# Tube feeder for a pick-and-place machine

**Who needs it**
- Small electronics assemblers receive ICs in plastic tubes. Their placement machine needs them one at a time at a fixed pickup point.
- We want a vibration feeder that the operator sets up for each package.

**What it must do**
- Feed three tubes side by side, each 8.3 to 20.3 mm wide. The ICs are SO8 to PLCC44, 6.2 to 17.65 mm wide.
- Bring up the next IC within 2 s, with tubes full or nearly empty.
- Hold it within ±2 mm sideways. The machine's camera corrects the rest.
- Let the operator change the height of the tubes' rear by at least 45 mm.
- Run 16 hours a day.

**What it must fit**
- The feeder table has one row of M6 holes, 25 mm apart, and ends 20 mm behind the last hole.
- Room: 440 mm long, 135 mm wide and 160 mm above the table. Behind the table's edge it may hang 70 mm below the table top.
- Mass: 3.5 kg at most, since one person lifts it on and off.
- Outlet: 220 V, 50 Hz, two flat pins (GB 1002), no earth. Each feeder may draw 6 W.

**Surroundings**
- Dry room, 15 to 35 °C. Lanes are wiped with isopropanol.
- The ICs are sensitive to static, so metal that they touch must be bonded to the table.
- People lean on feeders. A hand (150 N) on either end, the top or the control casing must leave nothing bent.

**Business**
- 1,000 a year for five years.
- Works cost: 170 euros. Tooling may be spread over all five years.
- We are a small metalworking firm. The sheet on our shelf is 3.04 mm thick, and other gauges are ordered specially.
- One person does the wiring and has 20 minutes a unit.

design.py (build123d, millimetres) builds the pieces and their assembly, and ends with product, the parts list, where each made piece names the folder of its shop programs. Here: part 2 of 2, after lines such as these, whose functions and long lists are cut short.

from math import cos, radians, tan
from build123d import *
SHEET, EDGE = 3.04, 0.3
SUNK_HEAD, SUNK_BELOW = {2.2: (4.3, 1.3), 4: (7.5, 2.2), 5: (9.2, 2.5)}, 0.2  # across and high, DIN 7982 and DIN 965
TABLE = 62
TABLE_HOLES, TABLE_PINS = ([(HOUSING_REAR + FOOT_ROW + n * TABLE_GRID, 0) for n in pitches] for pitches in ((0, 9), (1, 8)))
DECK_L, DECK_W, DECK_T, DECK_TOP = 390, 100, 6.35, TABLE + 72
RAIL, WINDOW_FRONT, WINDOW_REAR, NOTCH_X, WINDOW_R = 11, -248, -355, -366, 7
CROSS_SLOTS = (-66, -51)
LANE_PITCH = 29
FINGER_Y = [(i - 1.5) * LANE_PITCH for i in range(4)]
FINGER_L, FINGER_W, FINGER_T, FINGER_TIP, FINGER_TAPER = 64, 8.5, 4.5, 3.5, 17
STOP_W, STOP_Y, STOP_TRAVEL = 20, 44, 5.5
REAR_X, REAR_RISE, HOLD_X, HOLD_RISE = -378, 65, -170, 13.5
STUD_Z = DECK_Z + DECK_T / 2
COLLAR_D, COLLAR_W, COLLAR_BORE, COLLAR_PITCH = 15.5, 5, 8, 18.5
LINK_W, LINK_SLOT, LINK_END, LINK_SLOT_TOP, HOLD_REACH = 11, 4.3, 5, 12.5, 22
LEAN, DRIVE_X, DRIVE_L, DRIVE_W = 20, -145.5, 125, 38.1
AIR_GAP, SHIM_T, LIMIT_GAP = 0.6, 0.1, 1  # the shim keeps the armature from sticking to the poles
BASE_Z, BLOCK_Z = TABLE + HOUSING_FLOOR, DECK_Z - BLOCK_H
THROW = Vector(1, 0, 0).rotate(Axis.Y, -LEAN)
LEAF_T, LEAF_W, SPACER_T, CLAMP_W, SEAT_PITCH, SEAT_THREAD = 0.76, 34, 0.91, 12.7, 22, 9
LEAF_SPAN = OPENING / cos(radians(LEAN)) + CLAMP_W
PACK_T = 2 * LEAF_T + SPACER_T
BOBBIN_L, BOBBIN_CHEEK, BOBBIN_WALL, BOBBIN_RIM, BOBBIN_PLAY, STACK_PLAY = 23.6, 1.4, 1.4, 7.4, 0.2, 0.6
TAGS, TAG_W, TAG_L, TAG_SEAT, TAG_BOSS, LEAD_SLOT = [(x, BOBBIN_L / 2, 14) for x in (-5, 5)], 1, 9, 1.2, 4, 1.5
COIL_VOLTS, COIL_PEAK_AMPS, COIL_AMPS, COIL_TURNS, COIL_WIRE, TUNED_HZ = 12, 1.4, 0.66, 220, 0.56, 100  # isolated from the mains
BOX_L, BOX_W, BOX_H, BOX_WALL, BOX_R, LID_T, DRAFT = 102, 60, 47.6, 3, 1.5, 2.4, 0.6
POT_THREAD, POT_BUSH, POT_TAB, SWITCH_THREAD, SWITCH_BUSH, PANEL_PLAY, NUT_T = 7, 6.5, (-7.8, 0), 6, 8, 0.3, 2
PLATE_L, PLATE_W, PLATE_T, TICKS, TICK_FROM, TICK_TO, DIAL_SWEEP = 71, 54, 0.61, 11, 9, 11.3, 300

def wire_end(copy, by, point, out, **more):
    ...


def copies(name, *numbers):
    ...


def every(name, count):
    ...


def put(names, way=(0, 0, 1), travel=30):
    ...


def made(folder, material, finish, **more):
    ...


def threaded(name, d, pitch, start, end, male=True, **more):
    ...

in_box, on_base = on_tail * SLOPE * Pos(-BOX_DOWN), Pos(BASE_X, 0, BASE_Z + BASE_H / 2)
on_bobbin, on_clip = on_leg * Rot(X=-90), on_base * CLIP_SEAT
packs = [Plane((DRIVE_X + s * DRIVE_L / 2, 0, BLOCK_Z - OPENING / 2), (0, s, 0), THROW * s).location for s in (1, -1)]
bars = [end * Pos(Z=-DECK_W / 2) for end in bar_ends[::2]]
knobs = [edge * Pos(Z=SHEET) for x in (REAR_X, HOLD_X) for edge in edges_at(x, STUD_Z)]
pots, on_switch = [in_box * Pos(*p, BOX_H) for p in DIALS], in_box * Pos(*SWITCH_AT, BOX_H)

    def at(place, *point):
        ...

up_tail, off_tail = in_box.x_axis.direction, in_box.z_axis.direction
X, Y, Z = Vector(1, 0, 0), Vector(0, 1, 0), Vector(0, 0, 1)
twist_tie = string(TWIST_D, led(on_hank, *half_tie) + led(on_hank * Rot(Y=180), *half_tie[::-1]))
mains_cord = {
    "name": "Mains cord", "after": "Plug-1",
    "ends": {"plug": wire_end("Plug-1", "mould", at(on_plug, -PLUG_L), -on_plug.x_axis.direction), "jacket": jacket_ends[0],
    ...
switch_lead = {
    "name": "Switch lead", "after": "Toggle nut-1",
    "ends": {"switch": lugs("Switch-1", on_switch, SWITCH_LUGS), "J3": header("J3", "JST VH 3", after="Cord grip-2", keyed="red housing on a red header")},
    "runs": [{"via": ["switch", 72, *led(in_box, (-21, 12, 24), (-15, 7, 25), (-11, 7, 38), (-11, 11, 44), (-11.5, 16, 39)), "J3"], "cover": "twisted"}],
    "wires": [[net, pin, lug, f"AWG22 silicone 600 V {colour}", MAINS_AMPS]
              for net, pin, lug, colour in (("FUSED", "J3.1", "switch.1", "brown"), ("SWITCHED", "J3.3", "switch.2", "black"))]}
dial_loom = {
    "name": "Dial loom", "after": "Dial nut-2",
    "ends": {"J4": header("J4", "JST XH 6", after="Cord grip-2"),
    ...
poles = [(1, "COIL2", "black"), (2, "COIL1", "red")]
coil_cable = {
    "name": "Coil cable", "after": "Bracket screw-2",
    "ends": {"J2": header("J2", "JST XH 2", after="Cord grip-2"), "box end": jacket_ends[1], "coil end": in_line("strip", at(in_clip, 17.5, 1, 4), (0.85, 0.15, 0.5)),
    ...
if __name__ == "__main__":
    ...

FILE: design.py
    # The winding's own wire leaves by the cheek's slot; it is wrapped round the tags, soldered, and varnished with the coil.
    winding_ends = [{
        "name": f"Winding end {n}", "after": "Coil-1",
        "ends": {"coil": wire_end("Coil-1", "lead", at(on_bobbin, 0, y - BOBBIN_CHEEK, z + s), -X),
                 "tag": wire_end(f"Solder tag-{n}", "solder", at(on_bobbin, x - s * TAG_W / 2, y + TAG_BOSS + 1, z), Y * -s)},
        "runs": [["coil", 9, "tag"]],
        "wires": [[net, "coil.1", "tag.1", "0.25 mm2 enamelled orange", COIL_AMPS]]} for (n, net, _), (x, y, z), s in zip(poles, TAGS, (-1, 1))]

    def bar_set(n, link):
        return [f"Bar-{n}", *every(link, 2), *copies("Bar screw", 2 * n - 1, 2 * n)]

    def bar_steps(n, link):
        six = range(6 * n - 5, 6 * n + 1)
        return [{"put": [f"Bar-{n}"]}, *[put([f"Collar-{k}"], Y, 110) for k in six], put(copies("Set screw", *six)),
                put([f"{link}-1"], -Y), put([f"Bar screw-{2 * n - 1}"], -Y), put([f"{link}-2"], Y), put([f"Bar screw-{2 * n}"], Y)]

    def pack_steps(n, way):
        """A pack is stacked on its four screws, and goes on as one."""
        return [{"group": f"pack {n}", "steps": [
            {"put": [f"Leaf spring-{n + 1}"]}, put(copies("Clamp bar", n, n + 1), way), put(copies("Clamp screw", *range(2 * n - 1, 2 * n + 3)), way),
            put(copies("Spacer", n, n + 1), -way), put([f"Leaf spring-{n}"], -way)]}, put([f"@pack {n}"], way)]

    def joint(name, kind, on, place, axis, span, **more):
        return {"name": name, "type": kind, "on": on, "moves": name, "at": list(place), "axis": list(axis), "range": span, **more}

    def stop(name, value, *between):
        return {"joint": name, "at": value, "between": list(between)}

    swing = [round(gap / cos(radians(LEAN)), 2) for gap in (SHIM_T - AIR_GAP, LIMIT_GAP)]
    lane, between, outside = LANE_PITCH - FINGER_W, COLLAR_PITCH - COLLAR_W, (DECK_W - COLLAR_W - 5 * COLLAR_PITCH) / 2
    rows = {"rear bar": ["Upright-1", *copies("Collar", *range(1, 7)), "Upright-2"], "hold-down": ["Link-1", *copies("Collar", *range(7, 13)), "Link-2"]}
    gaps = [outside, *[between] * 5, outside]
    rear_span, hold_span = [LINK_SLOT_TOP - REAR_RISE, 0], [LINK_SLOT_TOP - HOLD_RISE, HOLD_REACH - HOLD_RISE]
    pot_name, switch_name = "potentiometer 16 mm, 100k linear, D shaft 15 long", "miniature toggle switch 250 V 3 A, reinforced insulation"

    product = {
        "name": "SMD tube vibration feeder, three lanes",
        "yearly": 1000,
        "pieces": {
            "Housing": made("housing", "aluminium 6063-T6", "aluminium"),
            "Front plate": made("front_plate", "aluminium 5052-H32", "aluminium"),
            "Tail": made("tail", "structural steel S355", "zinc steel"),
            "Base": made("base", "mild steel S235", "zinc steel"),
            "Bracket": made("bracket", "aluminium 6061-T6", "aluminium"),
            "Core": made("core", "electrical steel M400-50A", "steel"),
            "Bobbin": made("bobbin", "PA6-GF30 V0", "white plastic"),
            "Coil": made("coil", "copper winding", "copper"),
            "Upper block": made("upper_block", "aluminium 6061-T6", "aluminium"),
            "Armature": made("armature", "mild steel S235", "zinc steel"),
            "Leaf spring": made("leaf_spring", "stainless spring steel 301", "stainless steel", flexible=True),
            "Spacer": made("spacer", "stainless steel 304", "stainless steel"),
            "Clamp bar": made("clamp_bar", "mild steel S235", "zinc steel"),
            "Deck": made("deck", "aluminium 6061-T6", "aluminium"),
            "Finger": made("finger", "aluminium 6061-T6", "aluminium"),
            "Nut strip": made("nut_strip", "mild steel S235", "zinc steel"),
            "End stop": made("end_stop", "aluminium 5052-H32", "aluminium"),
            "Upright": made("upright", "aluminium 7075-T6", "aluminium"),
            "Link": made("link", "aluminium 5052-H32", "aluminium"),
            "Bar": made("bar", "stainless steel 303", "stainless steel"),
            "Collar": made("collar", "stainless steel 303", "stainless steel"),
            "Knob": made("knob", "PA6-GF30", "black plastic"),
            "Box": made("box", "ABS V0", "black plastic"),
            "Lid": made("lid", "ABS V0", "black plastic"),
            "Dial plate": made("dial_plate", "aluminium 5052-H32", "aluminium"),
            "Dial": made("dial", "ABS V0", "black plastic"),
            "Board": made("board", "FR4", "green plastic"),
            "Shim": {"bought": "self-adhesive polyimide tape 20 x 0.1", "material": "polyimide", "finish": "orange plastic"},
            "Wrap": {"bought": "self-adhesive polyester insulating tape, three layers", "material": "PET", "finish": "yellow plastic", "flexible": True},
            "Solder tag": {"bought": "square solder pin 1 x 9, tinned", "material": "brass", "finish": "zinc steel"},
            "Cable clip": {"bought": "P-clip for 5 mm cable, M3", "material": "PA6", "finish": "black plastic"},
            "Shrink sleeve": {"bought": "heat-shrink sleeve 18/6, 600 V", "material": "LDPE", "finish": "black plastic", "flexible": True},
            "Table pin": {"bought": "dowel pin 3/16 x 1/2 inch", "material": "stainless steel 303", "finish": "stainless steel"},
            "Table spacer": {"bought": "round spacer for M6, 12 x 10", "material": "steel", "finish": "zinc steel"},
            "Table screw": {"bought": "ISO4762 M6x30", "hosted": True},
            # The machine screws that the operator never turns go in with threadlocker.
            "Deck screw": threaded("countersunk cross screw DIN 965 M4x16", 4, 0.7, -SUNK_HEAD[4][1], -16),
            "Floor screw": threaded("countersunk cross screw DIN 965 M5x16", 5, 0.8, -SUNK_HEAD[5][1], -16),
            "Lid screw": threaded("countersunk tapping screw DIN 7982 2.2x9.5", 2.2, -0.8, -SUNK_HEAD[2.2][1], -9.5),
            "Front screw": {"bought": "ISO4762 M4x10"},
            "Rear screw": {"bought": "ISO4762 M4x10"},
            "Clip screw": {"bought": "ISO7045 M3x8"},
            "Bracket washer": {"bought": "ISO7089 M4"},
            "Bracket screw": {"bought": "ISO4762 M4x10"},
            "Core screw": {"bought": "ISO4762 M3x25"},
            "Armature screw": {"bought": "ISO4762 M4x16"},
            "Clamp screw": {"bought": "ISO4762 M4x12"},
            "Finger screw": {"bought": "ISO7045 M3x14 with locking patch"},
            "Stop screw": {"bought": "ISO7045 M3x8 with locking patch"},
            "Bar screw": {"bought": "ISO4762 M3x10", "material": "stainless steel 304", "finish": "stainless steel"},
            "Set screw": {"bought": "ISO4026 M3x3 with locking patch", "finish": "blackened steel"},
            "Knob stud": {"bought": "ISO4017 M4x16 with locking patch"},
            "Box screw": {"bought": "TAPPING 2.9x9.5"},
            "Board screw": {"bought": "TAPPING 2.2x6.5"},
            "Potentiometer": threaded(pot_name, POT_THREAD, 0.75, 0, POT_BUSH, grams=7),
            "Potentiometer shaft": {"bought": pot_name, "material": "PA6", "finish": "black plastic", "grams": 1},
            "Dial nut": threaded("panel nut M7x0.75", POT_THREAD, 0.75, 0, NUT_T, male=False),
            "Switch": threaded(switch_name, SWITCH_THREAD, 0.75, 0, SWITCH_BUSH, grams=4),
            "Toggle": {"bought": switch_name, "material": "brass", "finish": "chrome"},
            "Toggle nut": threaded("panel nut M6x0.75", SWITCH_THREAD, 0.75, 0, NUT_T, male=False),
            "Cord grip": {"bought": "strain relief bushing, double-D hole 10 x 8.8, cord 4.5 to 5 mm", "material": "PA6", "finish": "black plastic", "grams": 1},
            "Plug": {"bought": "moulded mains plug 250 V 10 A on a two-core cord", "material": "PVC", "finish": "black plastic", "grams": 20},
        },
        "bodies": {
            "frame": ["Housing-1"],
            "deck": ["Deck-1", "Upper block-1", "Armature-1", "Shim-1", *every("Armature screw", 2), *every("Deck screw", 3), *every("Stop screw", 2),
                     *copies("Spacer", 2, 4), *copies("Clamp bar", 2, 4), *copies("Clamp screw", 3, 4, 7, 8)],
            "rear bar": bar_set(1, "Upright"),
            "hold-down": bar_set(2, "Link"),
            **{f"collar {n}": [f"Collar-{n}", f"Set screw-{n}"] for n in range(1, 13)},
            "end stop": ["End stop-1"],
            **{f"finger {n}": [f"Finger-{n}", f"Nut strip-{n}", *copies("Finger screw", 2 * n - 1, 2 * n)] for n in range(1, 5)},
            **{f"knob {n}": [f"Knob-{n}", f"Knob stud-{n}"] for n in range(1, 5)},
            **{f"dial {n}": [f"Dial-{n}", f"Potentiometer shaft-{n}"] for n in (1, 2)},
            "toggle": ["Toggle-1"],
        },
        "joins": [
            ["Coil-1", "Bobbin-1", "glue"], ["Bobbin-1", "Core-1", "glue"],  # impregnating varnish
            ["Shim-1", "Armature-1", "glue"], ["Wrap-1", "Coil-1", "glue"], ["Shrink sleeve-1", "Switch-1", "press"],
            *[[f"{pin}-{n}", seat, "press"] for pin, seat in (("Solder tag", "Bobbin-1"), ("Table pin", "Housing-1")) for n in (1, 2)],
            *[[f"Knob-{n}", f"Knob stud-{n}", "overmould"] for n in range(1, 5)],
            *[[f"Dial-{n}", f"Potentiometer shaft-{n}", "press"] for n in (1, 2)],
            ["Cord grip-1", "Box-1", "snap"], ["Cord grip-2", "Box-1", "snap"],
        ],
        "joints": [
            joint("deck", "slide", "frame", (DRIVE_X, 0, BLOCK_Z), THROW, swing),  # it swings on the leaves, and nothing slides
            *[joint(f"knob {n}", "screw", "deck", knob.position, knob.z_axis.direction, [0, 5400], pitch=0.7, comes_out=True) for n, knob in enumerate(knobs, 1)],
            # With their knobs slack the two bars can also be swung about the studs
            joint("rear bar", "slide", "deck", (REAR_X, 0, STUD_Z), Z, rear_span, after={"knob 1": 180, "knob 2": 180}, holds_by=["Knob-1", "Upright-1"]),
            joint("hold-down", "slide", "deck", (HOLD_X, 0, STUD_Z), Z, hold_span, after={"knob 3": 180, "knob 4": 180}, holds_by=["Knob-3", "Link-1"]),
            # Collars, stop and fingers slide only with their screws slack; collars and fingers go further when their neighbours move too
            *[joint(f"collar {6 * i + k}", "slide", bar, bars[i].position, Y, [-gaps[k - 1], gaps[k]], holds_by=[f"Set screw-{6 * i + k}", f"Bar-{i + 1}"])
              for i, bar in enumerate(rows) for k in range(1, 7)],
            joint("end stop", "slide", "deck", (-STOP_W / 2, 0, DECK_TOP), X, [0, STOP_TRAVEL], holds_by=["Stop screw-1", "End stop-1"]),
            *[joint(f"finger {n}", "slide", "deck", (CROSS_SLOTS[0], y, DECK_TOP), Y, [-lane if n > 1 else 0, lane if n < 4 else 0], holds_by=[f"Nut strip-{n}", "Deck-1"])
              for n, y in enumerate(FINGER_Y, 1)],
            *[joint(f"dial {n}", "hinge", "frame", pot.position, off_tail, [90 - DIAL_SWEEP / 2, 90 + DIAL_SWEEP / 2], holds_by=[f"Potentiometer-{n}", f"Potentiometer shaft-{n}"])
              for n, pot in enumerate(pots, 1)],
            joint("toggle", "hinge", "frame", at(on_switch, 0, 0, SWITCH_BUSH), Y, [0, 24], holds_by=["Switch-1", "Toggle-1"]),
        ],
        "stops": [
            stop("deck", swing[0], "Shim-1", "Core-1"), stop("deck", swing[1], "Armature-1", "Base-1"),
            *[stop("rear bar", z, "Upright-1", "Knob stud-1") for z in rear_span],
            *[stop("hold-down", z, "Link-1", "Knob stud-3") for z in hold_span],
            *[stop(f"collar {6 * i + k}", y, row[k], other) for i, row in enumerate(rows.values()) for k in range(1, 7)
              for y, other in ((-gaps[k - 1], row[k - 1]), (gaps[k], row[k + 1]))],
            stop("end stop", 0, "End stop-1", "Finger-1"), stop("end stop", STOP_TRAVEL, "End stop-1", "Stop screw-1"),
            stop("finger 1", 0, "Finger screw-1", "Deck-1"), stop("finger 4", 0, "Finger screw-8", "Deck-1"),
            *[stop(f"finger {n}", s * lane, f"Finger-{n}", f"Finger-{n + s}") for n in range(1, 5) for s in (-1, 1) if 0 < n + s < 5],
        ],
        # The leaves are clamped flat at both ends, with no preload, and bend both ways
        "springs": [{"copy": f"Leaf spring-{2 * i + k + 1}", "from": ["frame", list(at(pack, 0, -LEAF_SPAN / 2, z))], "to": ["deck", list(at(pack, 0, LEAF_SPAN / 2, z))]}
                    for i, pack in enumerate(packs) for k, z in enumerate((LEAF_T / 2, PACK_T - LEAF_T / 2))],
        "harnesses": [mains_cord, switch_lead, dial_loom, coil_cable, *winding_ends],
        "cables": [twist_tie],
        "order": [
            {"group": "coil", "steps": [{"put": ["Bobbin-1"]}, put(every("Solder tag", 2), -X), *[{"put": [name], "in_place": "wound"} for name in ("Coil-1", "Wrap-1")]]},
            {"group": "magnet", "steps": [{"put": ["Core-1"]}, put(["@coil"], X), put(["Bracket-1"], -Z), put(every("Core screw", 2))]},
            {"group": "carrier", "steps": [{"put": ["Upper block-1"]}, put(["Armature-1"], -Z), put(every("Armature screw", 2)), put(["Shim-1"], -X)]},
            # The carrier stands on two setting blocks while the packs are tightened
            # The bracket screws are tightened last, through the upper block, with a feeler gauge in the air gap
            {"group": "drive", "steps": [
                {"put": ["Base-1"]}, put(["@magnet"]), put(every("Bracket washer", 2)), put(every("Bracket screw", 2), travel=50),
                put(["@carrier"], travel=60), *pack_steps(1, THROW), *pack_steps(3, -THROW), put(["Cable clip-1"], -Y), put(["Clip screw-1"], -Y)]},
            {"group": "panel", "steps": [
                {"put": ["Lid-1"]}, put(["Dial plate-1"], off_tail),
                *[put([f"Potentiometer-{n}", f"Potentiometer shaft-{n}"], -off_tail) for n in (1, 2)], put(every("Dial nut", 2), off_tail),
                put(["Switch-1", "Toggle-1"], -off_tail), put(["Toggle nut-1"], off_tail), put(["Shrink sleeve-1"], -off_tail), put(every("Dial", 2), off_tail)]},
            {"group": "lanes", "steps": [
                {"put": ["Deck-1"]}, put(every("Finger", 4)), put(every("Nut strip", 4), -Z), put(every("Finger screw", 8)),
                put(["End stop-1"]), put(every("Stop screw", 2))]},
            {"group": "rear bar", "steps": bar_steps(1, "Upright")},
            {"group": "hold-down", "steps": bar_steps(2, "Link")},
            {"group": "box", "steps": [
                {"put": ["Tail-1"]}, put(["Box-1"], off_tail), put(every("Box screw", 4), -off_tail), put(["Board-1"], off_tail, 60),
                put(every("Board screw", 4), off_tail, 60)]},
            {"put": ["Housing-1"]}, put(every("Table pin", 2), -Z), *[put([name], travel=120) for name in ("@box", "Front plate-1")],
            put(every("Front screw", 2) + every("Rear screw", 2), travel=60), put(["@drive"], travel=120), put(every("Floor screw", 2), -Z),
            # Each cable is threaded through the bare hole, and its grip is closed round it and snapped in; the panel is plugged in while it is held off the box
            put(["Plug-1"]), put(["Cord grip-1"], -up_tail), put(["Cord grip-2"], up_tail), put(["@panel"], off_tail, 50), put(every("Lid screw", 2), off_tail),
            put(["@lanes"]), put(every("Deck screw", 3)), put(["@rear bar"]), put(["@hold-down"]),
            # Each knob is moulded over its stud, not put on it
            *[step for n, knob in enumerate(knobs, 1) for step in (
                {"group": f"knob {n}", "steps": [{"put": [f"Knob stud-{n}"]}, put([f"Knob-{n}"], knob.z_axis.direction)]}, put([f"@knob {n}"], knob.z_axis.direction))],
            # On the machine: the rear one through the deck's window, the front one past the deck's end
            *[{"put": [f"Table {name}-{n}"], "path": [[0, 0, 31], [out, 0, 0], [0, 0, 60]]} for n, out in ((1, -23), (2, 23)) for name in ("spacer", "screw")],
        ],
        "show": [
            {"move": {"knob 1": 180, "knob 2": 180}, "seconds": 0.5},
            {"move": {"rear bar": -30, "finger 2": 5, "finger 3": -5}, "seconds": 1.2},
            {"move": {"knob 1": 0, "knob 2": 0}, "seconds": 0.5},
            {"move": {"toggle": 24}, "seconds": 0.3},
            {"move": {"dial 1": -15, "dial 2": 60}, "seconds": 0.9},
            *[{"move": {"deck": s * 0.15}, "seconds": 0.12} for s in (-1, 1) * 10],
            {"move": {"deck": 0}, "seconds": 0.1},
        ],
        "stands": False,
        "mounted": ["Housing-1"],
        "part_of": "pick-and-place machine",
        "carries": [{"on": ["Bar-1"], "newtons": 10}],  # three full tubes, sprung under the hold-down bar
        "spec": {"volts": 220, "watts": 4, "range_c": [15, 35], "mates": [["Housing-1", "table holes M6", [*TABLE_HOLES[0], TABLE], [0, 0, -1]]],
                 "loads": [{"on": name, "newtons": 150, "way": list(way), "at": list(point)} for name, way, point in (  # a leaning hand
                     ("Deck-1", -Z, (-DECK_L + RAIL, DECK_W / 2 - RAIL / 2, DECK_TOP)), ("End stop-1", -Z, (0, 0, DECK_TOP + SHEET)),
                     ("Bar-1", -Z, bars[0].position), ("Bar-1", Y, bars[0].position), ("Box-1", -off_tail, at(in_box, -BOX_L / 2, 0, BOX_H)))]},
    }
